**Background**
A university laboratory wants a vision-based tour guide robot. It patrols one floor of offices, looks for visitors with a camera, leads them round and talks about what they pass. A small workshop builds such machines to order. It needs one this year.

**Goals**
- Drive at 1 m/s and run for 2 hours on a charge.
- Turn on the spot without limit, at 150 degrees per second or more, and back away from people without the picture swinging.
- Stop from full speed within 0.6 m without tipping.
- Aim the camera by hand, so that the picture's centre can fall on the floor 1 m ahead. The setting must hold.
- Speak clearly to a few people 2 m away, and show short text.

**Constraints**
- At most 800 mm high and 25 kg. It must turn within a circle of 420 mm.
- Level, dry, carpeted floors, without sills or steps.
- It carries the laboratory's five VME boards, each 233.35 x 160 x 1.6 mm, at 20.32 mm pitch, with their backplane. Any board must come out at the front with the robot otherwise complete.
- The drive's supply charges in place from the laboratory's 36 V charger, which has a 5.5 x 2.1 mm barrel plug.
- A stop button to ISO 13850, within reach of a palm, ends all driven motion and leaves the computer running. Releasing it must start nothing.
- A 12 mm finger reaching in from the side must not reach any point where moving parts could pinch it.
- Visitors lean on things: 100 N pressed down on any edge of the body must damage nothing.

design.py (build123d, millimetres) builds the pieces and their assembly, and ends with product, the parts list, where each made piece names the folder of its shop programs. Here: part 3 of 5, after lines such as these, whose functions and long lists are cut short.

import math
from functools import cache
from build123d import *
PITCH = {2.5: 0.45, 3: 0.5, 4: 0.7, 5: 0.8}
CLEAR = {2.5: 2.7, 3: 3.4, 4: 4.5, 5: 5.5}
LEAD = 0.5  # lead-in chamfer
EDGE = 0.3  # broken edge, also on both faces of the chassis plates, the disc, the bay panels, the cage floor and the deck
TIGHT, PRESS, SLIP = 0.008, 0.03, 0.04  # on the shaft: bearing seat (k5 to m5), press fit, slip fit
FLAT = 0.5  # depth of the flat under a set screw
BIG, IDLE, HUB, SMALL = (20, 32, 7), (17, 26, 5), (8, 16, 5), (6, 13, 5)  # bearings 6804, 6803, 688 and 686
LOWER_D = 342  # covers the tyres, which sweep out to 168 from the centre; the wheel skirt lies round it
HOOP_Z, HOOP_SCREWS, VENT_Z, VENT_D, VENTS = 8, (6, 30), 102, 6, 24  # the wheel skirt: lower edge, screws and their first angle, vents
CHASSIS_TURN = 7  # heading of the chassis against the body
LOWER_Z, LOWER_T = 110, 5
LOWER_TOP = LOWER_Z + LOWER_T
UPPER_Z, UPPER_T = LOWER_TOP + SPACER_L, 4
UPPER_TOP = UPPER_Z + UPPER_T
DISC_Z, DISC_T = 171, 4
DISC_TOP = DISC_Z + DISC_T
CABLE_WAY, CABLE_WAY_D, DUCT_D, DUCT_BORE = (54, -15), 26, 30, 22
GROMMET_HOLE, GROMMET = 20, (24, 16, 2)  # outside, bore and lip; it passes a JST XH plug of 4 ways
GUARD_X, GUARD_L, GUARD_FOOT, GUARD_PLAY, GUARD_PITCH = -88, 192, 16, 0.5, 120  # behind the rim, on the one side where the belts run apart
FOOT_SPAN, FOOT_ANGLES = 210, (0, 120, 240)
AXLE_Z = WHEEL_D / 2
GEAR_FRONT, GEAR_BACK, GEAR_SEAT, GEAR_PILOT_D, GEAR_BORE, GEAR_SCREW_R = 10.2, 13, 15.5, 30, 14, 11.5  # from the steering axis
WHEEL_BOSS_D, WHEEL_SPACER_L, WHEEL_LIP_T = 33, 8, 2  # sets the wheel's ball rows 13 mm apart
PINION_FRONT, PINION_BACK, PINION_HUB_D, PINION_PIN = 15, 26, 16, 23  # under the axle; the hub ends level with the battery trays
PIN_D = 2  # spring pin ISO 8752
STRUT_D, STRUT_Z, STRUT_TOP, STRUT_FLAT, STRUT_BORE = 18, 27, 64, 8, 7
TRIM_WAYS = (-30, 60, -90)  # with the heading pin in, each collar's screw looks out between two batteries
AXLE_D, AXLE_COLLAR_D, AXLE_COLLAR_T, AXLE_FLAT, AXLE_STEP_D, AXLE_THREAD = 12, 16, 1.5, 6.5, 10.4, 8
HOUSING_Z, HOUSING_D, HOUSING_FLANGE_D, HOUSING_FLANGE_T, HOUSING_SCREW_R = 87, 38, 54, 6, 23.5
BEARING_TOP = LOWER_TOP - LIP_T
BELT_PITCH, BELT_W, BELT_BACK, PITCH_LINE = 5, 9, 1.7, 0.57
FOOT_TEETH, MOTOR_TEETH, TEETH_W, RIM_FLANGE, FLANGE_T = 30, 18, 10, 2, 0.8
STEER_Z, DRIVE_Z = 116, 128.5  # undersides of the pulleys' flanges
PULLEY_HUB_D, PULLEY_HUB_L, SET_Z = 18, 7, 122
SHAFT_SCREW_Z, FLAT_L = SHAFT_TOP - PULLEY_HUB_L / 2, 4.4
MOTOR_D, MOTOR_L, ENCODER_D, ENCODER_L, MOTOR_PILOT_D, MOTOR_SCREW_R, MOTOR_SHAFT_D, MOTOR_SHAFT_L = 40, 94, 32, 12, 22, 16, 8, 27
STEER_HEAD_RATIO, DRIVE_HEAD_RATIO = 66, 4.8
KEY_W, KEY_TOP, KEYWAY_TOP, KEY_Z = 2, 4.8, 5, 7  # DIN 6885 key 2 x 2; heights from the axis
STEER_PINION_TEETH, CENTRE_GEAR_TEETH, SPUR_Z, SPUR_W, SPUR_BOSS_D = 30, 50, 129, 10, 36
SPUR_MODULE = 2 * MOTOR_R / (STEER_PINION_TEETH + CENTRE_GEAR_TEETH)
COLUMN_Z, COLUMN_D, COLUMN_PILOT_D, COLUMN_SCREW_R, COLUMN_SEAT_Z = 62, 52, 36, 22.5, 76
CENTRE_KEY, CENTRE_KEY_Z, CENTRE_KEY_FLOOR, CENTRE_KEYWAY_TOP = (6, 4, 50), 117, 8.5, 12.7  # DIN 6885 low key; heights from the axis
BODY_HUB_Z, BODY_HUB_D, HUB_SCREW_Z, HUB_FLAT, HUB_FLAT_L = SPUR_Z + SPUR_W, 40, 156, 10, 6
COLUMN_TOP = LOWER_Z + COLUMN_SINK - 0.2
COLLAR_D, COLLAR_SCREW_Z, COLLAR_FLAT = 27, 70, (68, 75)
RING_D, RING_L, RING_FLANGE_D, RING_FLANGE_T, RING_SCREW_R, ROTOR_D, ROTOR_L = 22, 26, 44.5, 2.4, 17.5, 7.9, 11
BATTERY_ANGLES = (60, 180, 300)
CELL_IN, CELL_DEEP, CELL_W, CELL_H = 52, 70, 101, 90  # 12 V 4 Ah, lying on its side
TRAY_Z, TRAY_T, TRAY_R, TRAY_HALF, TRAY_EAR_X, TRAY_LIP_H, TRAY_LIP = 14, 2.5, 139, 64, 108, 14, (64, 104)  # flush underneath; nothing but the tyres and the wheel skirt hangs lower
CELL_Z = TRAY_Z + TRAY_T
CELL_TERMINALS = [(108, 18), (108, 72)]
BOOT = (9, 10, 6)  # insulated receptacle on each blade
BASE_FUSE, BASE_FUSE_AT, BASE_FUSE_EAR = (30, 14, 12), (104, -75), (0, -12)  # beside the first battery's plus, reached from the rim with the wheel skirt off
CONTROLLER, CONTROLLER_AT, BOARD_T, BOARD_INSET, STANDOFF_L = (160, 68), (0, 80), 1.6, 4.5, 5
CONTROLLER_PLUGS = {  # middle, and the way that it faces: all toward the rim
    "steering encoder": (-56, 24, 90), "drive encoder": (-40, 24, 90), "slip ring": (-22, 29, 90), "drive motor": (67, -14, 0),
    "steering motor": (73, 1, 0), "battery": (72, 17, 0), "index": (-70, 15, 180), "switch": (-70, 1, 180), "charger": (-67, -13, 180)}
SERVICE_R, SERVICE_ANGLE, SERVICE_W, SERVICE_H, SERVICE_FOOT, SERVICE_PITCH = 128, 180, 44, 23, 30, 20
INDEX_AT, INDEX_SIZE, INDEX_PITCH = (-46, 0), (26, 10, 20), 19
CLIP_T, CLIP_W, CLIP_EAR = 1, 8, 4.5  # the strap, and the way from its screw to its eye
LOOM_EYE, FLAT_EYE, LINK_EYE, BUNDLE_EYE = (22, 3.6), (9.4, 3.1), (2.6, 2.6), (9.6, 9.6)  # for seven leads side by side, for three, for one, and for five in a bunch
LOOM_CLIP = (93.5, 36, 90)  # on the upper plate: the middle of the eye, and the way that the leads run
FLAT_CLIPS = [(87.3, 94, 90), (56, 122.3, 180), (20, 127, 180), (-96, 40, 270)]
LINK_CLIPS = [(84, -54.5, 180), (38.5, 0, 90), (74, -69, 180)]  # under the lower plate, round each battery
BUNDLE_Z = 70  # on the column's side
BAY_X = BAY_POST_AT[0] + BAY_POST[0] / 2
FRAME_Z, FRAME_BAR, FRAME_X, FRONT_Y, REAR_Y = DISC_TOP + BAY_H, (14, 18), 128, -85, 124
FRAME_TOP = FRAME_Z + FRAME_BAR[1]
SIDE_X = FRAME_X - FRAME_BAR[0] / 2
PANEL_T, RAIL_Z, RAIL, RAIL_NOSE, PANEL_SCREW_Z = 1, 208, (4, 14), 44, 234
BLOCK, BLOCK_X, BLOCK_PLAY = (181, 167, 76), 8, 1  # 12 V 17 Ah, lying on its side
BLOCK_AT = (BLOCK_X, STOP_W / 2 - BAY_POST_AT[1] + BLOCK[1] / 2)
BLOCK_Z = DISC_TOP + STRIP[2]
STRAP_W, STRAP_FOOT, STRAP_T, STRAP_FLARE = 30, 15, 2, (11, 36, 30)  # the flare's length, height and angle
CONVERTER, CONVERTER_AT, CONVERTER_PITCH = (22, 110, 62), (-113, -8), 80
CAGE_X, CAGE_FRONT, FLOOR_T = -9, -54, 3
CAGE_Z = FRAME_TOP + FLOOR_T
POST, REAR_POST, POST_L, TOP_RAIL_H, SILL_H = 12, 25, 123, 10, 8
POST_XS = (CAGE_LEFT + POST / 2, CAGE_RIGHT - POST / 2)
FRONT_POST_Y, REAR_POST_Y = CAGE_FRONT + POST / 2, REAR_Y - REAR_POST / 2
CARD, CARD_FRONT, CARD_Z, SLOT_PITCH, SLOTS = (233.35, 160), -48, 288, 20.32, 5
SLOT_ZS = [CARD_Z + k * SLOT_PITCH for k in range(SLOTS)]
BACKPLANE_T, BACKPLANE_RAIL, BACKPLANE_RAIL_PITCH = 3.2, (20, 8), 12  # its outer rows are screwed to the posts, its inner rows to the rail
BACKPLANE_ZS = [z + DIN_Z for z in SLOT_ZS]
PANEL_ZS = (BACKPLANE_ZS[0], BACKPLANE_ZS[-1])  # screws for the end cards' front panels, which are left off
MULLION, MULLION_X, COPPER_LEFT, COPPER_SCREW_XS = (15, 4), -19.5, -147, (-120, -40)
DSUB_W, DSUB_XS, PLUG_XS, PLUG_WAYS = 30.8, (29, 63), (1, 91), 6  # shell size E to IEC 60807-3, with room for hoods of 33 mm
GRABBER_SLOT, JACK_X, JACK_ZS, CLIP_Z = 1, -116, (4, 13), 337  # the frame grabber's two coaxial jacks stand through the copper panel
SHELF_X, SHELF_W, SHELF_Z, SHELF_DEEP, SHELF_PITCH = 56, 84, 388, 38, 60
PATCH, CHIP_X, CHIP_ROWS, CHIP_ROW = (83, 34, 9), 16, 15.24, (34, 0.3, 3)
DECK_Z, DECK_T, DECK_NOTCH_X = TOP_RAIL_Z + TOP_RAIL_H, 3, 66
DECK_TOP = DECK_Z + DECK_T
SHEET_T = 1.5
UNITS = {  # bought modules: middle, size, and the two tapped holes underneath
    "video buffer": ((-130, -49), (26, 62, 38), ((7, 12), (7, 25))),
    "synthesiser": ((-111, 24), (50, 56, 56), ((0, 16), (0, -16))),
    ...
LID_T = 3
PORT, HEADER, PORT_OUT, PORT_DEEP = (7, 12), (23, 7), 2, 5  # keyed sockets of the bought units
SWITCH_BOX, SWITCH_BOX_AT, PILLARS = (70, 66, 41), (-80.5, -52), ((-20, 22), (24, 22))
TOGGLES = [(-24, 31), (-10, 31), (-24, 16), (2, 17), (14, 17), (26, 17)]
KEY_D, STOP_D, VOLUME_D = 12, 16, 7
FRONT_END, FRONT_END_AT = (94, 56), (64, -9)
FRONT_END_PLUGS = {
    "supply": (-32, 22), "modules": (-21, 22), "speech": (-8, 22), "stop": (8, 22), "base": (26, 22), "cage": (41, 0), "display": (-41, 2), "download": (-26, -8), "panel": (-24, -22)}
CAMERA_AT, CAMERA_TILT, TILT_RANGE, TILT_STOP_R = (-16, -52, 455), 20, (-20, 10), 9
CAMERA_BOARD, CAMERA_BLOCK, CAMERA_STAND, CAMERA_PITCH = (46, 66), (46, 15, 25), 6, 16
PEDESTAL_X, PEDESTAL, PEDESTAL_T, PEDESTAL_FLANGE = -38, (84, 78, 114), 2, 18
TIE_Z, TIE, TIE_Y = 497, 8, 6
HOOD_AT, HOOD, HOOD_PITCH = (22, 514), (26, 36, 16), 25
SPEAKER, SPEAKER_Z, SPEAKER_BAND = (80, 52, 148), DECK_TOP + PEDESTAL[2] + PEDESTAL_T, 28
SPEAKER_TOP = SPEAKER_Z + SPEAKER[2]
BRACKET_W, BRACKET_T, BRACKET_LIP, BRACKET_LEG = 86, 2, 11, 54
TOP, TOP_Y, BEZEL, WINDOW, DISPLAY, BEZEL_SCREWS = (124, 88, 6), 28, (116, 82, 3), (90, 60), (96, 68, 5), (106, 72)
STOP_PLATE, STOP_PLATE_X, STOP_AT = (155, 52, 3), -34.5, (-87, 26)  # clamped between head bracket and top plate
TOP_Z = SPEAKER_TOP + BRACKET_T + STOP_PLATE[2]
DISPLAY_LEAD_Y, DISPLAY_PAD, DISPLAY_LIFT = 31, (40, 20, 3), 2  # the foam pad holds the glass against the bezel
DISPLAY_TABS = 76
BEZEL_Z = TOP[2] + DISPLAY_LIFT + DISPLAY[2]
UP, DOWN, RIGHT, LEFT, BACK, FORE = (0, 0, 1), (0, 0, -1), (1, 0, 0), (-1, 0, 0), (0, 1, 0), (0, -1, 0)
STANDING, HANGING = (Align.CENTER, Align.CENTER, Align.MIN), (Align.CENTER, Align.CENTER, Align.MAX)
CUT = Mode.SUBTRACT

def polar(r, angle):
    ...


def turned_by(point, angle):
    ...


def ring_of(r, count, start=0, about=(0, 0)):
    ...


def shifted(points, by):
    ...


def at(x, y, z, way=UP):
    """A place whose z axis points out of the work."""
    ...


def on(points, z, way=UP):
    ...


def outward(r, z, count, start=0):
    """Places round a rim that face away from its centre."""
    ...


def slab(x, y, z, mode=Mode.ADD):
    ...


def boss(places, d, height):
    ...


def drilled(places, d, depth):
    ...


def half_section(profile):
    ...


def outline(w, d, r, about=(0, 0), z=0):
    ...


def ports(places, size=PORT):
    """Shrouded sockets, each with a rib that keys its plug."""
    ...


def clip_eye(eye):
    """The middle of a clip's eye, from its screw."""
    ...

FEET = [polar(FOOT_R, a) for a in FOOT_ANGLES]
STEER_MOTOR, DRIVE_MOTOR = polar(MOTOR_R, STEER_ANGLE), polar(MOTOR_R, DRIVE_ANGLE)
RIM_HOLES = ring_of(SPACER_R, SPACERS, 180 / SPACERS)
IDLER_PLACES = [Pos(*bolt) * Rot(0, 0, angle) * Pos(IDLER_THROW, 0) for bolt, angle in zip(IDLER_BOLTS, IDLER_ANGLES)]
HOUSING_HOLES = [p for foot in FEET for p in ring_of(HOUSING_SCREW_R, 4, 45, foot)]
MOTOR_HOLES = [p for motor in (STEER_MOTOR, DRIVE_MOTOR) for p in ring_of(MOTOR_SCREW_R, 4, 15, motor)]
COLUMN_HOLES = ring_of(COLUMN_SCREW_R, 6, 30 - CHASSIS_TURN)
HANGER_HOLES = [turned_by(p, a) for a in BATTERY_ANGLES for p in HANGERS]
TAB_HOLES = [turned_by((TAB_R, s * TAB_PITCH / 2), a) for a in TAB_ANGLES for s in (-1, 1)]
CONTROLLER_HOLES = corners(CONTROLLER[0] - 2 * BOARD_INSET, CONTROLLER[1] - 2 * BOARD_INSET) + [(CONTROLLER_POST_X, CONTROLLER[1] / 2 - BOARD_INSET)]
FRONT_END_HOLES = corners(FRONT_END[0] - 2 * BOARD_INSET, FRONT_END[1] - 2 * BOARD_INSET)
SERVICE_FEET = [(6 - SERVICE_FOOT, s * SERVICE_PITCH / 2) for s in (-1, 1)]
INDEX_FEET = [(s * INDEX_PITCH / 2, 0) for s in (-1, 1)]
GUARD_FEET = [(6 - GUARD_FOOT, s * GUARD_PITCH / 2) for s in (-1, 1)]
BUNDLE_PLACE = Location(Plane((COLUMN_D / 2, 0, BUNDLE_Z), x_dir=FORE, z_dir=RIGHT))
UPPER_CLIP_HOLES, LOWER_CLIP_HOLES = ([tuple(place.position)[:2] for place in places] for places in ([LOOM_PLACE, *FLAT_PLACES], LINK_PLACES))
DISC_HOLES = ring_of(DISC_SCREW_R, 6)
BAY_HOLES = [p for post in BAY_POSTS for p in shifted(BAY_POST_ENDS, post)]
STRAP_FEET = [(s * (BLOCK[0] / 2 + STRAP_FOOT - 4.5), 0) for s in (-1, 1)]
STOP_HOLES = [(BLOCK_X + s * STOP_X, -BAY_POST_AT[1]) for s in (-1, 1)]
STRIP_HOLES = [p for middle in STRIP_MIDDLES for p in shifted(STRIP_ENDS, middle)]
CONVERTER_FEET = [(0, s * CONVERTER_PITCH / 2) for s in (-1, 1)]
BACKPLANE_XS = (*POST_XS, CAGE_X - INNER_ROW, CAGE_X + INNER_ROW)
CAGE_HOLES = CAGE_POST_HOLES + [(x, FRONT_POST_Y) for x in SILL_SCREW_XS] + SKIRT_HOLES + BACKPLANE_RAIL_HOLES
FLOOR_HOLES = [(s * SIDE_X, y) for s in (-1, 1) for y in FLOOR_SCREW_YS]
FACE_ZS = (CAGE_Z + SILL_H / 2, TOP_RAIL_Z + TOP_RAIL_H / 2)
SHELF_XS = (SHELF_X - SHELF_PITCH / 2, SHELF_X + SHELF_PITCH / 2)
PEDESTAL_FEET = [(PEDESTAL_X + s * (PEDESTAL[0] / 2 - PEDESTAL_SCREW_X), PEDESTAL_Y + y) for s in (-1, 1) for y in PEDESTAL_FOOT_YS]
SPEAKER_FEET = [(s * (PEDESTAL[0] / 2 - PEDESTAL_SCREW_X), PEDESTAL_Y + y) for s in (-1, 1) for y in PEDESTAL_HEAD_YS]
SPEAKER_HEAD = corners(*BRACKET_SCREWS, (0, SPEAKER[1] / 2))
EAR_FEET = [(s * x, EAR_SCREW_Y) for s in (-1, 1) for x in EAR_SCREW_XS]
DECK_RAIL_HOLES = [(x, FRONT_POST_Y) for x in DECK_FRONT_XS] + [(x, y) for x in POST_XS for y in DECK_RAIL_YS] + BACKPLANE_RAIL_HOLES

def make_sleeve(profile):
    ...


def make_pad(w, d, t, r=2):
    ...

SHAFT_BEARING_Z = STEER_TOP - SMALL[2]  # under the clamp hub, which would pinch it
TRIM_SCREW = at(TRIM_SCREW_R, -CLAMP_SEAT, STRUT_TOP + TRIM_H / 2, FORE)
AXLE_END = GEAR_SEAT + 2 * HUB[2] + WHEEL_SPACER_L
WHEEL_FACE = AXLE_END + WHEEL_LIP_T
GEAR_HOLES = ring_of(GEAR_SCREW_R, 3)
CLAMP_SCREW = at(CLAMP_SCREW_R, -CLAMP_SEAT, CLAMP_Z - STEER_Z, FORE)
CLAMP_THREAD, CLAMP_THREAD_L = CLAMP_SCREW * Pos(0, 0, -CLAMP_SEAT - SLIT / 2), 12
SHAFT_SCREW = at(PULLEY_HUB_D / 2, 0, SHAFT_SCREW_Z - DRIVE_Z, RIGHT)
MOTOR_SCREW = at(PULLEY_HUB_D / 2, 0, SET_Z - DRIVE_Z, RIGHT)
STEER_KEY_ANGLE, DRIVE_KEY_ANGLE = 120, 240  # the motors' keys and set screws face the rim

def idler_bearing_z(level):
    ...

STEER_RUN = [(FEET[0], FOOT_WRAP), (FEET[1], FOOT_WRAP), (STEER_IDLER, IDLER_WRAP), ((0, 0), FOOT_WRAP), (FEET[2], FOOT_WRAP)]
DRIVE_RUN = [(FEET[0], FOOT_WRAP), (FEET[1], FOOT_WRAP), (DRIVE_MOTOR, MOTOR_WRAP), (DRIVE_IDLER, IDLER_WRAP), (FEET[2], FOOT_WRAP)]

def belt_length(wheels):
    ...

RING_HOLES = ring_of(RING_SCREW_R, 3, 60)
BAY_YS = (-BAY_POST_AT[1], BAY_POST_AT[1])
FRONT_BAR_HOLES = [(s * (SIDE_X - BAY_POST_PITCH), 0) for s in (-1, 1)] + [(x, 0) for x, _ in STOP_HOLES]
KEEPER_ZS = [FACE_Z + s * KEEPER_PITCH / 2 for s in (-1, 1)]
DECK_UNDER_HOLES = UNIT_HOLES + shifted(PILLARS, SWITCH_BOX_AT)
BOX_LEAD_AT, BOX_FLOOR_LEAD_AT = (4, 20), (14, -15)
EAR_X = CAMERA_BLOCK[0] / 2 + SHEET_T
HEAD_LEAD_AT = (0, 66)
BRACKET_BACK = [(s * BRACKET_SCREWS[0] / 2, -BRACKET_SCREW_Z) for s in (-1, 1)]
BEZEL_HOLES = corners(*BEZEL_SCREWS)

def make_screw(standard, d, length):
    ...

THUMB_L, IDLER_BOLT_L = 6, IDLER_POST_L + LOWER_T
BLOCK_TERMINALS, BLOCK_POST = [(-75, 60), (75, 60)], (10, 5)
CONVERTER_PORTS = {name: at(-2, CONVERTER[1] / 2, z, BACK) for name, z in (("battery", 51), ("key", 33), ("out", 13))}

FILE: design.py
def make_patch_board():
    w, d, h = PATCH
    with BuildPart() as part:
        extrude(outline(w, d, 1.5), h)
        slab((-w / 2, w / 2), (-1.5, 1.5), (h - 2, h), CUT)
        with Locations(*on([(CHIP_X, s * CHIP_ROWS / 2) for s in (-1, 1)], h)):
            Box(CHIP_ROW[0], CHIP_ROW[1] - PRESS, CHIP_ROW[2] + 1, align=HANGING, mode=CUT)
    return part.part


def make_chip():
    with BuildPart() as part:
        Box(36, 16, 4, align=STANDING)
        chamfer(part.edges().group_by(Axis.Z)[-1], 0.6)
        with GridLocations(0, CHIP_ROWS, 1, 2):
            Box(*CHIP_ROW, align=HANGING)  # each row of pins is one blade
    return part.part


def wall(name, way, along, z):
    w, d, _ = UNITS[name][1]
    return at(way[0] * w / 2 + along * abs(way[1]), way[1] * d / 2 + along * abs(way[0]), z, way)


UNIT_PORTS = {name: {use: wall(name, *place) for use, place in places.items()} for name, places in {  # side, along it, height
    "video buffer": {"in": (BACK, 0, 28), "video": (LEFT, 12, 9), "sync": (LEFT, 20, 24)},
    "synthesiser": {"in": (FORE, 14, 12), "out": (LEFT, 16, 28)},
    "amplifier": {"in": (LEFT, -6, 28), "volume": (BACK, -10, 30), "supply": (RIGHT, 7, 24), "out": (BACK, 11, 44)},
    "camera supply": {"supply": (RIGHT, -10, 22), "amplifier": (BACK, -8, 28), "transmitter": (BACK, 12, 18), "camera": (FORE, 12, 46), "buffer": (LEFT, -16, 48), "control": (FORE, -4, 17)},
    "transmitter": {"supply": (FORE, -9, 34), "video": (LEFT, 24, 18)},
    "modem": {"serial": (RIGHT, 0, 40)},
}.items()}
UNIT_HEADERS = {"transmitter": at(28, 20, UNITS["transmitter"][1][2]), "modem": at(-14, -3, UNITS["modem"][1][2])}


def make_unit(name, lid=False, seats=()):
    """A bought module in a case with a seam under its lid. seats: sockets for its fittings."""
    _, (w, d, h), holes = UNITS[name]
    with BuildPart() as part:
        extrude(outline(w, d, 3), h - LID_T - 0.8)
        extrude(outline(w - 1.6, d - 1.6, 2.2), h - LID_T)
        if not lid:
            extrude(outline(w, d, 3, z=h - LID_T), LID_T)
            chamfer(part.edges().group_by(Axis.Z)[-1], 1)
        drilled(on(holes, 0, DOWN), 3, 8)
        if seats:
            drilled(seats, 8, 6)
        ports(UNIT_PORTS[name].values())
        if name in UNIT_HEADERS:
            ports([UNIT_HEADERS[name]], HEADER)
    return part.part


def make_synthesiser_lid():
    w, d, _ = UNITS["synthesiser"][1]
    return make_pad(w - 4, d - 22, LID_T, 3)


BUFFER_SOCKETS = [at(-UNITS["video buffer"][1][0] / 2, y, z, LEFT) for y, z in ((-23, 9), (-16, 28))]
AERIAL_SOCKET = at(4, -6, UNITS["transmitter"][1][2])


def make_bnc():
    return make_sleeve([(0, -6), (8, -6), (8, 0), (13, 0), (13, 3), (9.6, 3), (9.6, 12, EDGE), (7, 12), (7, 5), (0, 5)])


def make_hood():
    """x = 0 lies on the pedestal."""
    w, d, h = HOOD
    with BuildPart() as part:
        with BuildSketch(Plane.XY.offset(-h / 2)):
            Polygon((0, -d / 2), (w / 2, -d / 2), (w, -7), (w, 7), (w / 2, d / 2), (0, d / 2), align=None)
        extrude(amount=h)
        fillet(part.edges().filter_by(Axis.Z), 2)
        boss([at(w, 0, 0, RIGHT)], 9, 12)
        drilled([at(w * 0.7, 0, h / 2)], 6, 2)
        boss([at(w * 0.7, 0, h / 2 - 2)], 4.5, 1.2)  # the screw that shuts its two shells
        drilled([at(0, s * HOOD_PITCH / 2, 0, LEFT) for s in (-1, 1)], 3, 8)
    return part.part


CAMERA_FACE = -CAMERA_BLOCK[1] / 2 - CAMERA_STAND - BOARD_T
CAMERA_HOLES = [at(s * CAMERA_PITCH, CAMERA_FACE, 8, FORE) for s in (-1, 1)]


def make_camera():
    """A board camera on two stand-offs, about the tilt axis."""
    w, h = CAMERA_BOARD
    with BuildPart() as part:
        slab((-w / 2 + 0.5, w / 2 - 0.5), (CAMERA_FACE, CAMERA_FACE + BOARD_T), (-h / 2, h / 2))
        boss([at(s * CAMERA_PITCH, CAMERA_FACE + BOARD_T, 8, BACK) for s in (-1, 1)], 6, CAMERA_STAND)
        for x, z, a, b, t in ((-11, 26, 14, 7, 4), (11, 24, 14, 9, 3), (-14, -25, 10, 9, 2), (13, -26, 13, 7, 2), (0, 13, 12, 7, 2)):
            slab((x - a / 2, x + a / 2), (CAMERA_FACE - t, CAMERA_FACE), (z - b / 2, z + b / 2))
        drilled(CAMERA_HOLES, CLEAR[3], BOARD_T + CAMERA_STAND)
    return part.part


def make_lens():
    """M12 x 0.5 holder with a 3 mm lens."""
    with BuildPart() as part:
        revolve(half_section([(0, 0), (14, 0), (14, 10), (12, 10), (12, 13), (16, 13), (16, 19, LEAD), (12, 19), (10, 17.5), (0, 18.5)]), Axis.Z)
        Box(18, 18, 4, align=STANDING)
    return part.part


def make_knob():
    with BuildPart() as part:
        revolve(half_section([(0, -10), (4, -10, LEAD), (4, 0), (12, 0), (12, 5), (26, 5, 1), (26, 16, 2), (0, 16)]), Axis.Z)
        drilled(on(ring_of(14, 8), 16), 5, 11)
    return part.part


GRILLE = (SPEAKER[0] - 6, SPEAKER[2] - SPEAKER_BAND - 4)
GRILLE_Z = SPEAKER_BAND + GRILLE[1] / 2
SPEAKER_PORT, DISPLAY_PORT = at(-4, SPEAKER[1], 24, BACK), at(0, DISPLAY_LEAD_Y - 0.5, 0, DOWN)


def make_loudspeaker():
    """y = 0 is its front."""
    w, d, h = SPEAKER
    with BuildPart() as part:
        slab((-w / 2, w / 2), (0, d), (0, h))
        fillet(part.edges(), 3)
        slab((-GRILLE[0] / 2, GRILLE[0] / 2), (0, 2), (SPEAKER_BAND, SPEAKER_BAND + GRILLE[1]), CUT)
        for s in (-1, 1):
            slab((s * w / 2 - 0.6, s * w / 2 + 0.6), (d * 0.55, d * 0.55 + 1), (0, h), CUT)  # seam of the cabinet's halves
        drilled(on(SPEAKER_FEET, 0, DOWN) + on(SPEAKER_HEAD, h) + [at(x, d, h + z, BACK) for x, z in BRACKET_BACK], 3, 8)
        ports([SPEAKER_PORT])
    return part.part


def make_grille():
    """Pressed mesh over the cone, with the dust cap showing through; it lies flat."""
    with BuildPart() as part:
        Box(*GRILLE, 3, align=STANDING)
        chamfer(part.edges().group_by(Axis.Z)[-1], 0.8)
        with Locations((0, 8, 3)):
            Cone(29, 31, 0.8, align=HANGING, mode=CUT)
        with Locations((0, 8, 2)):
            Cone(9, 4, 2, align=STANDING)
    return part.part


def make_display():
    with BuildPart() as part:
        Box(*DISPLAY, align=STANDING)
        extrude(outline(WINDOW[0] - 0.6, WINDOW[1] - 0.6, 2), DISPLAY[2] + 2)
        with GridLocations(DISPLAY_TABS, 0, 2, 1):
            Box(7, BEZEL[1] - 2, DISPLAY[2] - 0.5, align=STANDING)  # its frame's tabs, in the gap under the bezel
        ports([DISPLAY_PORT], (14, 6))
    return part.part


# ---- Places
CHASSIS = Rot(0, 0, CHASSIS_TURN)
FOOT_PLACES = [Pos(*turned_by(foot, CHASSIS_TURN)) for foot in FEET]
WHEEL_PLACES = [foot * Pos(0, 0, AXLE_Z) * Rot(0, -90, 0) for foot in FOOT_PLACES]
TUBE_PLACES = [foot * Rot(0, 0, way + 90) for foot, way in zip(FOOT_PLACES, TRIM_WAYS)]
BATTERY_PLACES = [CHASSIS * Rot(0, 0, a) for a in BATTERY_ANGLES]
STEERING_PULLEYS = [foot * Pos(0, 0, STEER_Z) * Rot(0, 0, angle + CHASSIS_TURN + 90) for foot, angle in zip(FOOT_PLACES, FOOT_ANGLES)]
PINION_PLACES = [foot * Pos(0, 0, AXLE_Z) * Rot(180, 0, 0) for foot in FOOT_PLACES]
IDLERS = [(CHASSIS * place, level) for place, level in zip(IDLER_PLACES, (STEER_Z, DRIVE_Z))]
STEER_OUTPUT, DRIVE_OUTPUT = CHASSIS * Pos(*STEER_MOTOR) * Rot(0, 0, STEER_KEY_ANGLE), CHASSIS * Pos(*DRIVE_MOTOR) * Rot(0, 0, DRIVE_KEY_ANGLE)
GUARD = CHASSIS * Pos(GUARD_X, 0, LOWER_TOP)
BASE_FUSE_PLACE = BATTERY_PLACES[0] * Pos(*BASE_FUSE_AT, LOWER_Z)
BAY_BATTERY, CONVERTER_PLACE, BACKPLANE = Pos(*BLOCK_AT, BLOCK_Z), Pos(*CONVERTER_AT, DISC_TOP), Pos(CAGE_X, REAR_Y, 0)
POST_PLACES = [BAY_BATTERY * at(x, BLOCK[1] / 2, z, BACK) for x, z in BLOCK_TERMINALS]
SERVICE = CHASSIS * Rot(0, 0, SERVICE_ANGLE) * Pos(SERVICE_R, 0, UPPER_TOP)
CONTROLLER_Z, FRONT_END_Z = UPPER_TOP + STANDOFF_L, DECK_TOP + STANDOFF_L
SIDEWAYS, UPRIGHT = Location(Plane.YZ), Location(Plane.XZ)
UNIT_PLACES = {name: Pos(*middle, DECK_TOP) for name, (middle, _, _) in UNITS.items()}
BOX = Pos(*SWITCH_BOX_AT, DECK_TOP)
LID = BOX * Pos(0, 0, SWITCH_BOX[2] + SHEET_T)
BOX_FRONT = BOX * Pos(0, -SWITCH_BOX[1] / 2, 0) * UPRIGHT
*TOGGLE_PLACES, RESET_SWITCH = [BOX_FRONT * Pos(*p) * Rot(0, 0, 90) for p in TOGGLES]
MAIN_SWITCH = SERVICE * Pos(0, -SERVICE_PITCH / 2, SERVICE_H - 9) * SIDEWAYS
CAMERA = Pos(*CAMERA_AT) * Rot(CAMERA_TILT, 0, 0)
HEAD = Pos(PEDESTAL_X, 0, 0)
PEDESTAL_XS = (PEDESTAL_X - PEDESTAL[0] / 2, PEDESTAL_X + PEDESTAL[0] / 2)
TOP_PLACE = HEAD * Pos(0, TOP_Y, TOP_Z)
STOP_PLACE = HEAD * Pos(*STOP_AT, TOP_Z)
PATCH_PLACE = Pos(SHELF_X, CAGE_FRONT - 3.5 - PATCH[1] / 2, SHELF_Z + SHEET_T)
EDGE_CLIP = Pos(COPPER_LEFT, CAGE_FRONT - PANEL_T / 2, CLIP_Z)
GROMMETS = [BOX * at(BOX_LEAD_AT[0], SWITCH_BOX[1] / 2, BOX_LEAD_AT[1], BACK), HEAD * at(*HEAD_LEAD_AT, SPEAKER_Z), BOX * at(*BOX_FLOOR_LEAD_AT, 0, DOWN)]

# Screws: standard, diameter, length and places. Those in the base and on the camera's pivot go in with medium thread lock;
# pivot screw and tilt stop screw are set just short of gripping, and drawn seated
SCREWS = {
    "Gear screw": ("ISO10642", 3, 25, [w * p for w in WHEEL_PLACES for p in on(GEAR_HOLES, WHEEL_FACE)]),
    "Axle screw": ("ISO7380", 5, AXLE_THREAD, [w * Pos(0, 0, AXLE_END) for w in WHEEL_PLACES]),

    "Clamp screw": ("ISO4762", 3, CLAMP_THREAD_L, [pulley * CLAMP_SCREW for pulley in STEERING_PULLEYS]),
    "Heading screw": ("ISO4762", 3, CLAMP_THREAD_L, [tube * TRIM_SCREW for tube in TUBE_PLACES]),
    "Shaft set screw": ("ISO4026", 4, 6, [f * at(SMALL[0] / 2 - FLAT + 6, 0, SHAFT_SCREW_Z, RIGHT) for f in FOOT_PLACES]),
    "Motor set screw": ("ISO4026", 4, 4, [m * at(KEY_TOP + 4, 0, SET_Z, RIGHT) for m in (STEER_OUTPUT, DRIVE_OUTPUT)]),
    "Collar set screw": ("ISO4026", 3, 4, [at(0, FLAT - BIG[0] / 2 - 4, COLLAR_SCREW_Z, FORE)]),
    "Hub set screw": ("ISO4026", 5, 8, [at(CENTRE_KEY_FLOOR + CENTRE_KEY[1] + 8, 0, HUB_SCREW_Z, RIGHT), at(0, -HUB_FLAT - 8, HUB_SCREW_Z, FORE)]),
    "Housing screw": ("ISO10642", 3, 10, [CHASSIS * p for p in on(HOUSING_HOLES, LOWER_TOP)]),
    "Motor screw": ("ISO10642", 3, 10, [CHASSIS * p for p in on(MOTOR_HOLES, LOWER_TOP)]),
    "Column screw": ("ISO10642", 3, 10, [CHASSIS * p for p in on(COLUMN_HOLES, LOWER_TOP)]),
    "Hanger screw": ("ISO10642", 4, 12, [CHASSIS * p for p in on(HANGER_HOLES, LOWER_TOP)]),
    "Tray screw": ("ISO10642", 3, 10, [CHASSIS * p for p in on(HANGER_HOLES, TRAY_Z, DOWN)]),
    "Fuse screw": ("ISO7380", 3, 6, [BASE_FUSE_PLACE * at(*BASE_FUSE_EAR, -2, DOWN)]),
    "Guard screw": ("ISO7380", 3, 6, [GUARD * p for p in on(GUARD_FEET, SHEET_T)]),
    "Bundle screw": ("ISO7380", 3, 6, [BUNDLE_PLACE * Pos(0, 0, 2 * CLIP_T)]),
    "Lower clip screw": ("ISO7380", 3, 6, [CHASSIS * p for p in on(LOWER_CLIP_HOLES, LOWER_Z - 2 * CLIP_T, DOWN)]),
    "Upper clip screw": ("ISO7380", 3, 6, [CHASSIS * p for p in on(UPPER_CLIP_HOLES, UPPER_TOP + 2 * CLIP_T)]),
    "Slip ring screw": ("ISO7380", 3, 8, on(RING_HOLES, COLUMN_Z - RING_FLANGE_T, DOWN)),
    "Rim screw": ("ISO4762", 4, 35, [CHASSIS * p for p in on(RIM_HOLES, UPPER_TOP)]),
    "Wheel skirt screw": ("ISO7380", 2.5, 8, [CHASSIS * p for p in outward(LOWER_D / 2 + SHEET_T, LOWER_Z + LOWER_T / 2, *HOOP_SCREWS)]),
    "Tab screw": ("ISO7380", 3, 12, [CHASSIS * p for p in on(TAB_HOLES, UPPER_Z, DOWN)]),
    "Controller screw": ("ISO7380", 3, 10, [CHASSIS * p for p in on(shifted(CONTROLLER_HOLES, CONTROLLER_AT), CONTROLLER_Z + BOARD_T)]),
    "Service screw": ("ISO7380", 3, 5, [SERVICE * p for p in on(SERVICE_FEET, SHEET_T)]),
    "Index screw": ("ISO7380", 3, 6, [CHASSIS * p for p in on(shifted(INDEX_FEET, INDEX_AT), UPPER_TOP + 3)]),
    "Disc screw": ("ISO10642", 4, 10, on(DISC_HOLES, DISC_TOP)),
    "Bay screw": ("ISO10642", 4, 12, on(BAY_HOLES + STOP_HOLES + shifted(CONVERTER_FEET, CONVERTER_AT), DISC_Z, DOWN)),
    "Strip screw": ("ISO10642", 3, 6, on(STRIP_HOLES, BLOCK_Z)),
    "Strap screw": ("ISO4762", 3, 6, on(shifted(STRAP_FEET, BLOCK_AT), DISC_TOP + STRAP_T)),
    "Panel screw": ("ISO7380", 3, 8, [at(s * (BAY_X + PANEL_T), y, PANEL_SCREW_Z, (s, 0, 0)) for s in (-1, 1) for y in BAY_YS]),
    "Rail screw": ("ISO7380", 3, 10, [at(s * (BAY_X + PANEL_T + RAIL[0]), y, RAIL_Z, (s, 0, 0)) for s in (-1, 1) for y in BAY_YS]),
    "Frame screw": ("ISO10642", 4, 25, on(shifted(FRONT_BAR_HOLES, (0, BAY_YS[0])) + [(s * SIDE_X, y) for s in (-1, 1) for y in BAY_YS], FRAME_TOP)),
    "Rear bar screw": ("ISO10642", 4, 25, [at(s * SIDE_X, REAR_Y, FRAME_Z + FRAME_BAR[1] / 2, BACK) for s in (-1, 1)]),
    "Cage screw": ("ISO10642", 3, 8, on(CAGE_HOLES, FRAME_TOP, DOWN)),
    "Floor screw": ("ISO7380", 3, 8, on(FLOOR_HOLES[:2], CAGE_Z)),
    "Skirt screw": ("ISO7380", 3, 16, on(FLOOR_HOLES[2:], CAGE_Z + SILL_H)),
    "Front rail screw": ("ISO10642", 3, 16, on([(x, FRONT_POST_Y) for x in POST_XS], DECK_Z)),
    "Top rail screw": ("ISO10642", 3, 16, on([(x, REAR_POST_Y) for x in POST_XS], DECK_Z)),
    "Backplane screw": ("ISO7380", 2.5, 8, [at(x, REAR_Y + BACKPLANE_T, z, BACK) for x in BACKPLANE_XS for z in BACKPLANE_ZS]),
    "Post screw": ("ISO7380", 2.5, 5, [at(POST_XS[1], CAGE_FRONT, z, FORE) for z in PANEL_ZS]),
    "Face screw": ("ISO7380", 3, 8, [at(x, CAGE_FRONT - PANEL_T, z, FORE) for x in COPPER_SCREW_XS for z in FACE_ZS]
                   + [at(x, CAGE_FRONT - SHEET_T, FACE_ZS[1], FORE) for x in SHELF_XS]),
    "Mullion screw": ("ISO7380", 3, 10, [at(MULLION_X, CAGE_FRONT - MULLION[1], z, FORE) for z in FACE_ZS]),
    "Keeper screw": ("ISO7380", 3, 8, [at(MULLION_X, CAGE_FRONT - MULLION[1], z, FORE) for z in KEEPER_ZS]),
    "Deck screw": ("ISO7380", 3, 8, on(DECK_RAIL_HOLES, DECK_TOP)),
    "Unit screw": ("ISO7380", 3, 10, on(DECK_UNDER_HOLES, DECK_Z, DOWN)),
    "Pedestal screw": ("ISO7380", 3, 8, on(PEDESTAL_FEET, DECK_Z, DOWN)),
    "Front end screw": ("ISO7380", 3, 10, on(shifted(FRONT_END_HOLES, FRONT_END_AT), FRONT_END_Z + BOARD_T)),
    "Ear screw": ("ISO7380", 3, 5, on(shifted(EAR_FEET, CAMERA_AT), DECK_TOP + SHEET_T)),
    "Lid screw": ("ISO7380", 3, 6, [LID * p for p in on(PILLARS, 0)]),
    "Camera screw": ("ISO7380", 3, 16, [CAMERA * p for p in CAMERA_HOLES]),
    "Pivot screw": ("ISO7380", 4, 10, [CAMERA * at(-EAR_X, 0, 0, LEFT)]),
    "Tilt stop screw": ("ISO7380", 3, 8, [CAMERA * at(-EAR_X, 0, -TILT_STOP_R, LEFT)]),
    "Tie screw": ("ISO7380", 3, 8, [at(x, TIE_Y, TIE_Z, way) for x, way in zip(PEDESTAL_XS, (LEFT, RIGHT))]),
    "Hood screw": ("ISO7380", 3, 8, [at(PEDESTAL_XS[1] - PEDESTAL_T, HOOD_AT[0] + s * HOOD_PITCH / 2, HOOD_AT[1], LEFT) for s in (-1, 1)]),
    "Speaker screw": ("ISO7380", 3, 10, [HEAD * p for p in on(SPEAKER_FEET, SPEAKER_Z - 2 * PEDESTAL_T, DOWN)]),
    "Bracket screw": ("ISO7380", 3, 8, [HEAD * at(x, SPEAKER[1] + BRACKET_T, SPEAKER_TOP + z, BACK) for x, z in BRACKET_BACK]),
    "Top screw": ("ISO10642", 3, 16, [HEAD * p for p in on(SPEAKER_HEAD, TOP_Z + TOP[2])]),
    "Bezel screw": ("ISO7380", 3, 16, [TOP_PLACE * p for p in on(BEZEL_HOLES, BEZEL_Z + BEZEL[2])]),
}

# Bearings: name in the catalogue, sizes and places.
BEARINGS = {
    "Wheel bearing": ("688", HUB, [w * Pos(0, 0, GEAR_SEAT + k * (HUB[2] + WHEEL_SPACER_L)) for w in WHEEL_PLACES for k in (1, 0)]),
    "Shaft bearing": ("686", SMALL, [f * Pos(0, 0, z) for f in FOOT_PLACES for z in (STRUT_Z, SHAFT_BEARING_Z)]),
    "Steering bearing": ("6804", BIG, [f * Pos(0, 0, z) for f in FOOT_PLACES for z in (BEARING_TOP - BIG[2], HOUSING_Z)]),
    "Column bearing": ("6804", BIG, [Pos(0, 0, z) for z in (COLUMN_SEAT_Z, COLUMN_TOP - BIG[2])]),
    "Idler bearing": ("6803", IDLE, [place * Pos(0, 0, idler_bearing_z(level)) for place, level in IDLERS]),
}


def placed(piece, places):
    return [place * piece for place in places]


def screws(name):
    return placed(make_screw(*SCREWS[name][:3]), SCREWS[name][3])


def rings(name, make_ring):
    return placed(make_ring(BEARINGS[name][1]), BEARINGS[name][2])


# ---- Materials, finishes and bought parts
ALLOY, SHEET, STEEL, ACETAL = "aluminium 6061-T6", "aluminium 5052-H32", "stainless steel 303", "acetal (POM)"
ORANGE, RED, BLUE, BLACK = "#c4502a anodised", "#d22f2f anodised", "#6688a8 anodised", "#262626 anodised"
BRIGHT, WHITE, CREAM, DARK = "aluminium", "#f4f2ea plastic", "#e6dfc4 plastic", "#2a2a2c plastic"
MADE = {
    (ALLOY, ORANGE): ["Lower plate", "Upper plate", "Foot housing"],
    (ALLOY, RED): ["Side rail", "Long rail", "Front bar", "Rear bar", "Side bar", "Front post", "Front rail", "Mullion"],
    (ALLOY, BLACK): ["Wheel hub", "Battery hanger", "Battery stop"],
    (ALLOY, BRIGHT): ["Foot sleeve", "Column sleeve", "Foot spacer", "Column spacer", "Steering tube", "Strut", "Idler roller", "Short idler post", "Tall idler post", "Column housing",
                      "Body hub", "Bay post", "Cage floor", "Rear post", "Backplane rail", "Sill", "Skirt rail", "Top rail", "Card keeper", "Lid pillar", "Camera block", "Pedestal tie"],
    (ALLOY, BLUE): ["Disc"],
    (SHEET, BRIGHT): ["Belt guard", "Service bracket", "Battery strap", "Battery gate", "Shelf", "Deck", "Left ear", "Right ear", "Pedestal left", "Pedestal right", "Pedestal top"],
    (SHEET, BLACK): ["Battery tray", "Switch box", "Wheel skirt"],
    (SHEET, RED): ["Head bracket"],
    (SHEET, "white paint"): ["Switch lid"],
    (SHEET, "#f2c200 paint"): ["Stop plate"],
    (STEEL, "stainless steel"): ["Axle", "Mesh shim", "Centre shaft", "Shaft collar"],
    ("hardened shaft steel", "steel"): ["Power shaft"],
    ("copper", "copper"): ["Copper panel", "Bay panel"],
    (ACETAL, WHITE): ["Rim tab", "Top plate", "Cable duct", "Battery strip"],
    ("acrylic", WHITE): ["Left pad", "Right pad"],
    ("acrylic", DARK): ["Middle pad"],
    ("acrylic", "#dfe3dc plastic"): ["Bezel"],
    ("TPU", "#d9582c rubber"): ["Tyre"],
    ("foam", "black foam"): ["Battery cushion", "Gate pad", "Display pad"],
    ("FR4", "green"): ["Base controller", "Front end board"],
}
STEER_UNIT = f"DC servo gearmotor 36 V 25 W, 40 mm, planetary {STEER_HEAD_RATIO}:1, encoder 500 lines"
DRIVE_UNIT = f"DC servo gearmotor 36 V 50 W, 40 mm, planetary {DRIVE_HEAD_RATIO}:1, encoder 500 lines"
RING_UNIT = "capsule slip ring 22 mm, 6 ways, 2 A, with flat leads of 500 mm and Molex PicoBlade 1.25 mm plugs"
CAMERA_UNIT = "monochrome board camera 12 V 1.5 W with 3 mm M12 lens"
SPEAKER_UNIT = "loudspeaker in cabinet 8 ohm 5 W"
SPEECH_UNIT = "speech synthesiser module 5 V 0.5 W"
CONVERTER_UNIT = "DC converter 12 V to 5 V and +-12 V, 75 W, with 10 A fuse, low-voltage cut-off and keyed DIN charging inlet"
BUFFER_UNIT = "video buffer amplifier 12 V 0.5 W with BNC sockets"
TRANSMITTER_UNIT = "video transmitter 12 V 2 W with BNC socket"


def thread(place, d, depth, male=False, pitch=None):
    return {"male": male, "d": d, "pitch": pitch or PITCH[d], "from": list(place.position), "to": list((place * Pos(0, 0, -depth)).position)}


def bought(name, finish, material, grams, *threads):
    return {"bought": name, "finish": finish, "material": material, "grams": grams, **({"threads": list(threads)} if threads else {})}


def holes(places, d, depth):
    return [thread(place, d, depth) for place in places]


def module(name, finish, grams, unit):
    return bought(name, finish, "ABS", grams, *holes(on(UNITS[unit][2], 0, DOWN), 3, 8))


def pulley(teeth, more, grams, *threads):
    return bought(f"timing pulley HTD 5M, {teeth} teeth, for a {BELT_W} mm belt, two flanges, {more}", BRIGHT, ALLOY, grams, *threads)


def spacer(sizes, grams):
    return bought(f"round spacer {sizes}", BRIGHT, ALLOY, grams)


def card(name):
    return bought(f"VME board 6U x 160, {name}, 5 V 7 W", "#3f6b55 plastic", "FR4", 260)


MOTOR_THREADS = holes(on(ring_of(MOTOR_SCREW_R, 4, 15), 0), 3, 7)
BOUGHT = {
    "Base battery": bought("sealed lead-acid battery 12 V 4 Ah, 90 x 70 x 101", "#38383a plastic", "ABS", 1350),
    "Bay battery": bought("sealed lead-acid battery 12 V 17 Ah, 181 x 76 x 167", "#38383a plastic", "ABS", 5200),
    "Base fuse": bought("blade fuse 7.5 A 58 V DC in a capped holder", DARK, "PA6", 14),
    "Terminal boot": bought("fully insulated receptacle 4.8 x 0.8", "#c9c4b4 plastic", "PA6", 1),
    "Bay fuse": bought("battery terminal fuse 15 A 58 V DC, bolt-on, with cover", "#b82020 plastic", "PA6", 25),
    "Post boot": bought("battery terminal boot with ring lug M5", DARK, "PVC", 6),
    # Stock gears and pulleys, which their seller bores, turns, keys and taps to order.
    "Steering pulley": pulley(FOOT_TEETH, "clamp hub, bore 20", 53, thread(CLAMP_THREAD, 3, CLAMP_THREAD_L)),
    "Centre pulley": pulley(FOOT_TEETH, "bore 22 with keyway", 38),
    "Shaft pulley": pulley(FOOT_TEETH, "recessed, bore 6", 30, thread(SHAFT_SCREW, 4, 6)),
    "Drive motor pulley": pulley(MOTOR_TEETH, "bore 8 with keyway", 22, thread(MOTOR_SCREW, 4, 4)),
    "Steering pinion": bought(f"spur gear module {SPUR_MODULE}, {STEER_PINION_TEETH} teeth, bore 8 with keyway", "zinc steel", "steel C45", 108, thread(MOTOR_SCREW, 4, 4)),
    "Centre gear": bought(f"spur gear module {SPUR_MODULE}, {CENTRE_GEAR_TEETH} teeth, bore 22 with keyway", "zinc steel", "steel C45", 213),
    "Bevel pinion": bought("straight bevel gear module 1, 20 teeth, bore 6, cross hole 2", "zinc steel", "steel C45", 16),
    "Bevel gear": bought("straight bevel gear module 1, 40 teeth, three M3 holes", "zinc steel", "steel C45", 36, *holes(on(GEAR_HOLES, GEAR_SEAT), 3, GEAR_SEAT - GEAR_FRONT)),
    "Pinion pin": bought(f"spring pin ISO 8752 {PIN_D} x {PINION_HUB_D}", "blackened steel", "spring steel", 0.3),
    "Centre key": bought("parallel key DIN 6885-3 A 6 x 4 x 50", "steel", "steel C45", 9),
    "Idler screw": bought(f"hexagon screw ISO 4017 M5 x {IDLER_BOLT_L}", "stainless steel", "stainless steel 304", 8, thread(at(0, 0, 0), 5, IDLER_BOLT_L, True)),
    "Thumb screw": bought(f"knurled thumb screw DIN 464 M4 x {THUMB_L}", "stainless steel", STEEL, 8, thread(at(0, 0, 0), 4, THUMB_L, True)),
    "Rim spacer": spacer("8 x 4.5 x 26", 2.4),
    "Board spacer": spacer("6 x 3.4 x 5", 0.3),
    "Bezel spacer": spacer("6 x 3.4 x 7", 0.4),
    "Wheel spacer": spacer("10 x 8.1 x 8", 0.6),
    "Shaft spacer": spacer("8 x 6.1 x 8.4", 0.5),
    "Steering motor": bought(STEER_UNIT, "blackened steel", "steel", 490, *MOTOR_THREADS),
    "Steering motor shaft": bought(STEER_UNIT, "steel", "steel", 14),
    "Drive motor": bought(DRIVE_UNIT, "blackened steel", "steel", 500, *MOTOR_THREADS),
    "Drive motor shaft": bought(DRIVE_UNIT, "steel", "steel", 14),
    "Steering belt": bought(f"toothed belt HTD {belt_length(STEER_RUN)}-5M-9", "black rubber", "rubber CR", 36),
    "Drive belt": bought(f"toothed belt HTD {belt_length(DRIVE_RUN)}-5M-9", "black rubber", "rubber CR", 32),
    "Slip ring": bought(RING_UNIT, DARK, "ABS", 22),
    "Slip ring rotor": bought(RING_UNIT, DARK, "ABS", 4),
    "Rotor bush": bought("silicone tube 8 x 12, slit", WHITE, "silicone", 1.5),
    "Ring socket": bought("in-line connector Molex PicoBlade 1.25 mm, 6 ways, on a self-adhesive holder", WHITE, "PA6", 2),
    "Main switch": bought("miniature toggle switch, 1 A at 48 V DC, M6 bush", "nickel", "brass", 5, thread(at(0, 0, 5), 6, 6.5, True, 0.75)),
    "Toggle switch": bought("miniature toggle switch, 6 A, M6 bush", "nickel", "brass", 5, thread(at(0, 0, 5), 6, 6.5, True, 0.75)),
    "Reset switch": bought("miniature toggle switch, spring return, 6 A, M6 bush", "nickel", "brass", 5, thread(at(0, 0, 5), 6, 6.5, True, 0.75)),
    "Toggle nut": bought("panel nut M6 x 0.75", "nickel", "brass", 0.5, thread(at(0, 0, 2), 6, 2, pitch=0.75)),
    "Charging socket": {"bought": "JACK 5.5x2.1"},
    "Socket nut": bought("panel nut M8 x 1", "nickel", "brass", 1, thread(at(0, 0, 2), 8, 2, pitch=1)),
    "Index sensor": bought("Hall switch in a flanged case, 5 V", DARK, "PA6", 5),
    "Index magnet": {"bought": "MAGNET 6x3"},
    "Converter": bought(CONVERTER_UNIT, "black paint", "aluminium", 260, *holes(on(CONVERTER_FEET, 0, DOWN), 4, 10)),
    "Converter fuse": bought(CONVERTER_UNIT, DARK, "PA6", 6),
    "Converter lamp": bought(CONVERTER_UNIT, WHITE, "PC", 2),
    "Converter inlet": bought(CONVERTER_UNIT, DARK, "PA6", 5),
    "Card guide": bought("card guide 160 mm for 1.6 mm boards", "#3b3566 plastic", "PA6", 9),
    "Backplane": bought("VME backplane 6U, 5 slots, with M2.5 holes to IEEE 1101.1", "#3f6b55 plastic", "FR4", 300),
    "Processor card": card("signal processor"),
    "Memory card": card("program memory"),
    "Port card": card("serial and parallel ports"),
    "Frame grabber card": card("frame grabber"),
    "Card socket": bought("D-subminiature socket, 9 ways, right-angle", "zinc steel", "steel", 8),
    "Card plug": bought(f"board connector, {PLUG_WAYS} ways, right-angle, with plug", WHITE, "PA6", 4),
    "Card jack": bought("stacked pair of SMB coaxial jacks, right-angle", "brass", "brass", 6),
    "Edge clip": bought("edge clip for cables, for 1 mm sheet", WHITE, "PA6", 1),
    "Patch board": bought("solderless breadboard 83 x 34, self-adhesive", WHITE, "ABS", 24),
    "Patch chip": bought("EPROM, DIP 28", DARK, "bakelite", 4),
    "Video buffer": module(BUFFER_UNIT, DARK, 60, "video buffer"),
    "Video socket": bought(BUFFER_UNIT, "nickel", "brass", 8),
    "Speech synthesiser": module(SPEECH_UNIT, DARK, 100, "synthesiser"),
    "Synthesiser lid": bought(SPEECH_UNIT, WHITE, "ABS", 5),
    "Audio amplifier": module("audio amplifier module 12 V 2 W", CREAM, 70, "amplifier"),
    "Camera supply": module("camera supply and sync module 12 V 1 W", WHITE, 110, "camera supply"),
    "Video transmitter": module(TRANSMITTER_UNIT, "#3a3836 plastic", 180, "transmitter"),
    "Aerial socket": bought(TRANSMITTER_UNIT, "nickel", "brass", 8),
    "Modem": module("serial radio modem 12 V 1 W", CREAM, 90, "modem"),
    "Key switch": bought("key switch 12 mm, 10 A, with key and tag", WHITE, "zinc", 22, thread(at(0, 0, 0), KEY_D, 8, True, 1)),
    "Key switch nut": bought("panel nut M12 x 1", "nickel", "brass", 1, thread(at(0, 0, 2), KEY_D, 2, pitch=1)),
    "Stop button": bought("emergency stop button 16 mm, latching, 3 A", "#e0401f plastic", "PA6", 16, thread(at(0, 0, 0), STOP_D, 10, True, 1)),
    "Stop button nut": bought("panel nut M16 x 1", DARK, "PA6", 1, thread(at(0, 0, 3), STOP_D, 3, pitch=1)),
    "Volume control": bought("potentiometer 10 k with knob", DARK, "ABS", 12, thread(at(0, 0, 0), VOLUME_D, 7, True, 0.75)),
    "Volume nut": bought("panel nut M7 x 0.75", "nickel", "brass", 1, thread(at(0, 0, 2), VOLUME_D, 2, pitch=0.75)),
    "Camera": bought(CAMERA_UNIT, "#6f8575 plastic", "FR4", 25),
    "Camera lens": bought(CAMERA_UNIT, DARK, "ABS", 7),
    "Tilt knob": bought("fluted knob 26 mm with M4 x 10 stud", WHITE, "PA6", 8, thread(at(0, 0, 0), 4, 10, True)),
    "Grommet": bought(f"open grommet for a {GROMMET_HOLE} mm hole", "black rubber", "rubber EPDM", 1),
    "Cable tie": bought("cable tie on a self-adhesive mount", WHITE, "PA6", 1),
    "Loom clip": bought("screw-on clip for flat cable, 22 mm wide", DARK, "PA6", 0.6),
    "Flat clip": bought("screw-on clip for flat cable, 9.4 mm wide", DARK, "PA6", 0.4),
    "Link clip": bought("P-clip for a 2.5 mm cable", DARK, "PA6", 0.2),
    "Bundle clip": bought("P-clip for a 9.5 mm cable", DARK, "PA6", 0.5),
    "Clinch nut": {"bought": "CLINCH M3"},
    "Download plug": bought("D-subminiature adaptor, 9 ways, in a hood", WHITE, "ABS", 18, *holes([at(0, s * HOOD_PITCH / 2, 0, LEFT) for s in (-1, 1)], 3, 8)),
    "Loudspeaker": bought(SPEAKER_UNIT, "#232326 plastic", "ABS", 400, *holes(
        on(SPEAKER_FEET, 0, DOWN) + on(SPEAKER_HEAD, SPEAKER[2]) + [at(x, SPEAKER[1], SPEAKER[2] + z, BACK) for x, z in BRACKET_BACK], 3, 8)),
    "Grille": bought(SPEAKER_UNIT, "#57534b paint", "steel", 25),
    "Display": bought("graphic LCD module 96 x 68, 5 V 0.2 W", "#44545c plastic", "glass", 60),
}
THREE = (1, 2, 3)
CARDS = ["Processor card-1", "Frame grabber card-1", "Port card-1", "Port card-2", "Memory card-1"]


def some(name, *numbers):
    return [f"{name}-{k}" for k in numbers]


def first(name, count):
    return some(name, *range(1, count + 1))


def share(name, k, each):
    """The copies that belong to the k-th of several like groups."""
    return some(name, *range((k - 1) * each + 1, k * each + 1))


def every(*names):
    return [copy for name in names for copy in first(name, len(SCREWS[name][3]))]


def put(copies, way=UP, travel=40):
    return {"put": [copies] if isinstance(copies, str) else copies, "from": list(way), "travel": travel}


def bearing(name, k, way, travel=40):
    return put([f"{name} inner-{k}", f"{name} outer-{k}"], way, travel)


def drive_in(name, *numbers):
    """A step for each direction in which these screws go in."""
    _, _, length, places = SCREWS[name]
    ways = {}
    for k in numbers or range(1, len(places) + 1):
        ways.setdefault(tuple(round(v, 4) for v in places[k - 1].z_axis.direction), []).append(f"{name}-{k}")
    return [put(copies, way, length + 8) for way, copies in ways.items()]


def group(name, start, *steps):
    return {"group": name, "steps": [{"put": [start] if isinstance(start, str) else start}, *steps]}


def foot_groups(k):
    return [
        group(f"wheel {k}", f"Wheel hub-{k}", put(f"Tyre-{k}", LEFT), bearing("Wheel bearing", 2 * k - 1, RIGHT), put(f"Wheel spacer-{k}", RIGHT), bearing("Wheel bearing", 2 * k, RIGHT),
              put(f"Bevel gear-{k}", RIGHT), *drive_in("Gear screw", 3 * k - 2, 3 * k - 1, 3 * k)),
        group(f"housing {k}", f"Foot housing-{k}", bearing("Steering bearing", 2 * k - 1, DOWN), put([f"Foot sleeve-{k}", f"Foot spacer-{k}"], DOWN), bearing("Steering bearing", 2 * k, DOWN)),
        group(f"strut {k}", f"Strut-{k}", put(f"Axle-{k}", LEFT), bearing("Shaft bearing", 2 * k - 1, DOWN)),
        group(f"foot {k}", f"Steering tube-{k}", put(f"@housing {k}", UP, 70), put(f"@strut {k}", DOWN), put(f"Power shaft-{k}", UP, 130),
              bearing("Shaft bearing", 2 * k, UP), put(f"Mesh shim-{k}", DOWN), put(f"Bevel pinion-{k}", DOWN), put(f"Pinion pin-{k}", RIGHT, 20),
              put(f"@wheel {k}", LEFT), *drive_in("Axle screw", k))]


def seats(name, k, shaft, housing):
    return [[f"{name} inner-{k}", shaft, "press"], [f"{name} outer-{k}", housing, "press"]]


def hinge(name, on_body, place, axis=UP, **more):
    return {"name": name, "type": "hinge", "on": on_body, "moves": name, "at": list(place.position), "axis": list(axis), **more}


def belted(follows, drive, driver, follower, belt, **more):
    return {"follows": follows, "drive": drive, "between": [driver, follower], "belt": belt, **more}


IDLER_POSTS = ["Short idler post-1", "Tall idler post-1"]
WAY_OUT = {name: list((SERVICE * at(0, 0, 0, way)).z_axis.direction) for name, way in (("front", RIGHT), ("back", LEFT))}
LENS_WAY = list((CAMERA * at(0, 0, 0, FORE)).z_axis.direction)
TILTING = ["Camera block-1", "Camera-1", "Camera lens-1", "Tilt knob-1", *every("Camera screw", "Pivot screw", "Tilt stop screw")]


def lead(d, colour, body, *points, frame=Location()):
    """A cable through these points; a point may name another body first."""
    owners = [p[0] if isinstance(p[0], str) else body for p in points]
    spots = [(frame * Pos(*p[-3:])).position for p in points]
    legs = [(b - a).normalized() for a, b in zip(spots, spots[1:])]
    ways = [legs[0], *((a + b).normalized() for a, b in zip(legs, legs[1:])), legs[-1]]
    return {"d": d, "finish": f"{colour} plastic", "through": [[owner, list(p), list(way)] for owner, p, way in zip(owners, spots, ways)]}


def base_lead(d, colour, *points):
    return lead(d, colour, "chassis", *points, frame=CHASSIS)


def plug(name, out=0):
    """A socket of the base controller, or a point so far in front of it."""
    x, y, facing = CONTROLLER_PLUGS[name]
    dx, dy = polar(out, facing)
    return CONTROLLER_AT[0] + x + dx, CONTROLLER_AT[1] + y + dy, CONTROLLER_Z + BOARD_T + 3


def deck_plug(name, up=0, pin=0):
    x, y = FRONT_END_PLUGS[name]
    return FRONT_END_AT[0] + x + 2.5 * pin, FRONT_END_AT[1] + y, FRONT_END_Z + BOARD_T + 3 + up


def abreast(station, right, z, ahead=0):
    """A point so far to the right of a station, and so far ahead of it."""
    x, y, heading = station
    dx, dy = turned_by((ahead, -right), heading)
    return x + dx, y + dy, z


def through(station, eye, right=0, z=UPPER_TOP, up=1):
    """Into a clip's eye and out of it."""
    return [abreast(station, right, z + up * clip_eye(eye).position.Z, ahead) for ahead in (-CLIP_W / 2 - 1, 0, CLIP_W / 2 + 1)]


# The seven leads that come up the duct, from left to right: place in the duct (right, ahead), and lane in the loom clip.
LOOM = {"slip ring": (-7, -1.5, -9.3), "drive encoder": (-4.7, -4.3, -6.2), "steering encoder": (-2.4, -1.3, -3.1), "drive motor": (0, -4.6, 0.25),
        "steering motor": (2.6, -1.3, 3.85), "minus": (5, -4.3, 6.95), "plus": (7.2, -1.5, 9.55)}
BUNCH = {"slip ring": 124, "drive encoder": 196, "steering encoder": 52, "drive motor": 268, "steering motor": 340}  # round the eye of the bundle clip
DUCT, LOOM_BEND, CORNER = (*CABLE_WAY, 45), (88.5, 19.5, 55), (81.1, 116.1, 135)
BUNDLE_AT = turned_by(tuple((BUNDLE_PLACE * clip_eye(BUNDLE_EYE)).position)[:2], -CHASSIS_TURN)


def in_duct(name, z):
    right, ahead, _ = LOOM[name]
    return abreast(DUCT, right, z, ahead)


def bunched(name):
    """Up through the clip on the column's side, clear of the wheels' sweep, and over to the duct."""
    (x, y), (far_x, far_y, _) = shifted([polar(3, BUNCH[name])], BUNDLE_AT)[0], in_duct(name, 0)
    return [(x + (far_x - x) * part, y + (far_y - y) * part, BUNDLE_Z + up) for part, up in ((0, -6), (0, 0), (0, 5), (0.17, 15), (0.5, 22.5), (0.83, 30))]


def loom(name):
    """Up the duct, over its lip, and flat along the upper plate, under the idler's spanner, through the loom clip."""
    right, ahead, lane = LOOM[name]
    top, low = UPPER_TOP + 3 - ahead, UPPER_TOP + clip_eye(LOOM_EYE).position.Z
    return [in_duct(name, LOWER_Z), in_duct(name, LOWER_Z + 10), in_duct(name, top - 20), in_duct(name, top - 13), abreast(DUCT, right, top - 3.8, ahead + 3.8),
            abreast(DUCT, (3 * right + lane) / 4, top, ahead + 13), abreast(DUCT, lane, (top + 2 * low) / 3, 26), abreast(DUCT, lane, low, 38), abreast(LOOM_BEND, lane, low),
            *through(LOOM_CLIP, LOOM_EYE, lane)]


def turn_in(name, out, r, side=1, shift=0):
    """A quarter turn into a socket from a lane that lies so far in front of it; side is 1 for a left turn."""
    x, y, z = plug(name)
    socket = (x, y, CONTROLLER_PLUGS[name][2])
    return [abreast(socket, side * (shift + r * (1 - math.sin(a))), z - 2 * (a == 0), out - r * (1 - math.cos(a))) for a in (0, math.pi / 4, math.pi / 2)] + [abreast(socket, side * shift, z)]


def to_power(name, socket, shift=0):
    return [*loom(name), *turn_in(socket, LOOM_CLIP[0] + LOOM[name][2] - plug(socket)[0], 13, shift=shift)]


def to_signal(name):
    """On under the power plugs and round the base controller's corner, 6 mm inside the rim."""
    right, low = LOOM[name][2] - LOOM["drive encoder"][2], UPPER_TOP + clip_eye(FLAT_EYE).position.Z
    side, corner, back = (through(station, FLAT_EYE, right) for station in FLAT_CLIPS[:3])
    return [*loom(name), *side, abreast(CORNER, right, low), *corner, *back, *turn_in(name, FLAT_CLIPS[2][1] + right - plug(name)[1], 11)]


def to_left_end(name, right, out):
    return [*through(FLAT_CLIPS[3], FLAT_EYE, right)[::-1], *turn_in(name, out, 11, -1)]

def hung(k):
    return through(LINK_CLIPS[k], LINK_EYE, z=LOWER_Z, up=-1)


def by_battery(k, *points):
    return [(*turned_by(p[:2], BATTERY_ANGLES[k]), p[2]) for p in points]


def terminal(k):
    return CELL_TERMINALS[k][0], -CELL_W / 2 - BOOT[1], CELL_Z + CELL_TERMINALS[k][1]


def base_fuse(end):
    return BASE_FUSE_AT[0] + end * BASE_FUSE[0] / 2, BASE_FUSE_AT[1], LOWER_Z - BASE_FUSE[2] / 2


FROM_MINUS = [terminal(0), (108.3, -62, 34.7), (112, -66.5, 37.5), (117, -67, 46), (113, -61, 61), (102.5, -55.5, 78), (99.5, -54.5, 95), (96.5, -54.5, 104), *hung(0), (60, -55, 106), (51, -51, 106), (48, -40, 106),
              (41, -20, 107), *hung(1)]
TO_PLUS = [(54, -69, 107), *hung(2)[::-1], (90, -71, 103), (98.5, -73.5, 96), (105.5, -70.5, 90), (108, -63, 88.5), terminal(1)]


def card_plug(slot, side, out=0):
    return PLUG_XS[side], CARD_FRONT - 9 - out, SLOT_ZS[slot] + BOARD_T + 4


def card_socket(slot, side, out=0):
    return DSUB_XS[side], CARD_FRONT - 2 - out, SLOT_ZS[slot] + BOARD_T + 6


def into(place, reach=10):
    """The last two points of a lead that is plugged into this socket."""
    return [tuple((place * Pos(0, 0, z)).position) for z in (reach, 0)]


def to_unit(name, use, reach=10):
    return into(UNIT_PLACES[name] * UNIT_PORTS[name][use], reach)


def from_unit(name, use, reach=10):
    return to_unit(name, use, reach)[::-1]


def from_converter(use, up=0):
    """Out of its socket and round the rear bay post."""
    x, y, z = (CONVERTER_PLACE * CONVERTER_PORTS[use]).position
    return [(x, y, z + up), (x + 2, y + 8, z + up), (x + 11, y + 14, z + up), (x + 20, y + 21, z + up), (x + 23, y + 36, z + up)]


def bay_terminal(k, size):
    x, y, z = POST_PLACES[k].position
    return x - size[0] / 2, y + size[2] / 2, z


def toggle(k, up=0):
    return tuple((Pos(0, 0, up) * BOX_FRONT * Pos(*TOGGLES[k], -18)).position)


def ribbon(name, core, up=0):
    return tuple((UNIT_PLACES[name] * UNIT_HEADERS[name] * Pos(3 * core, 0, up)).position)
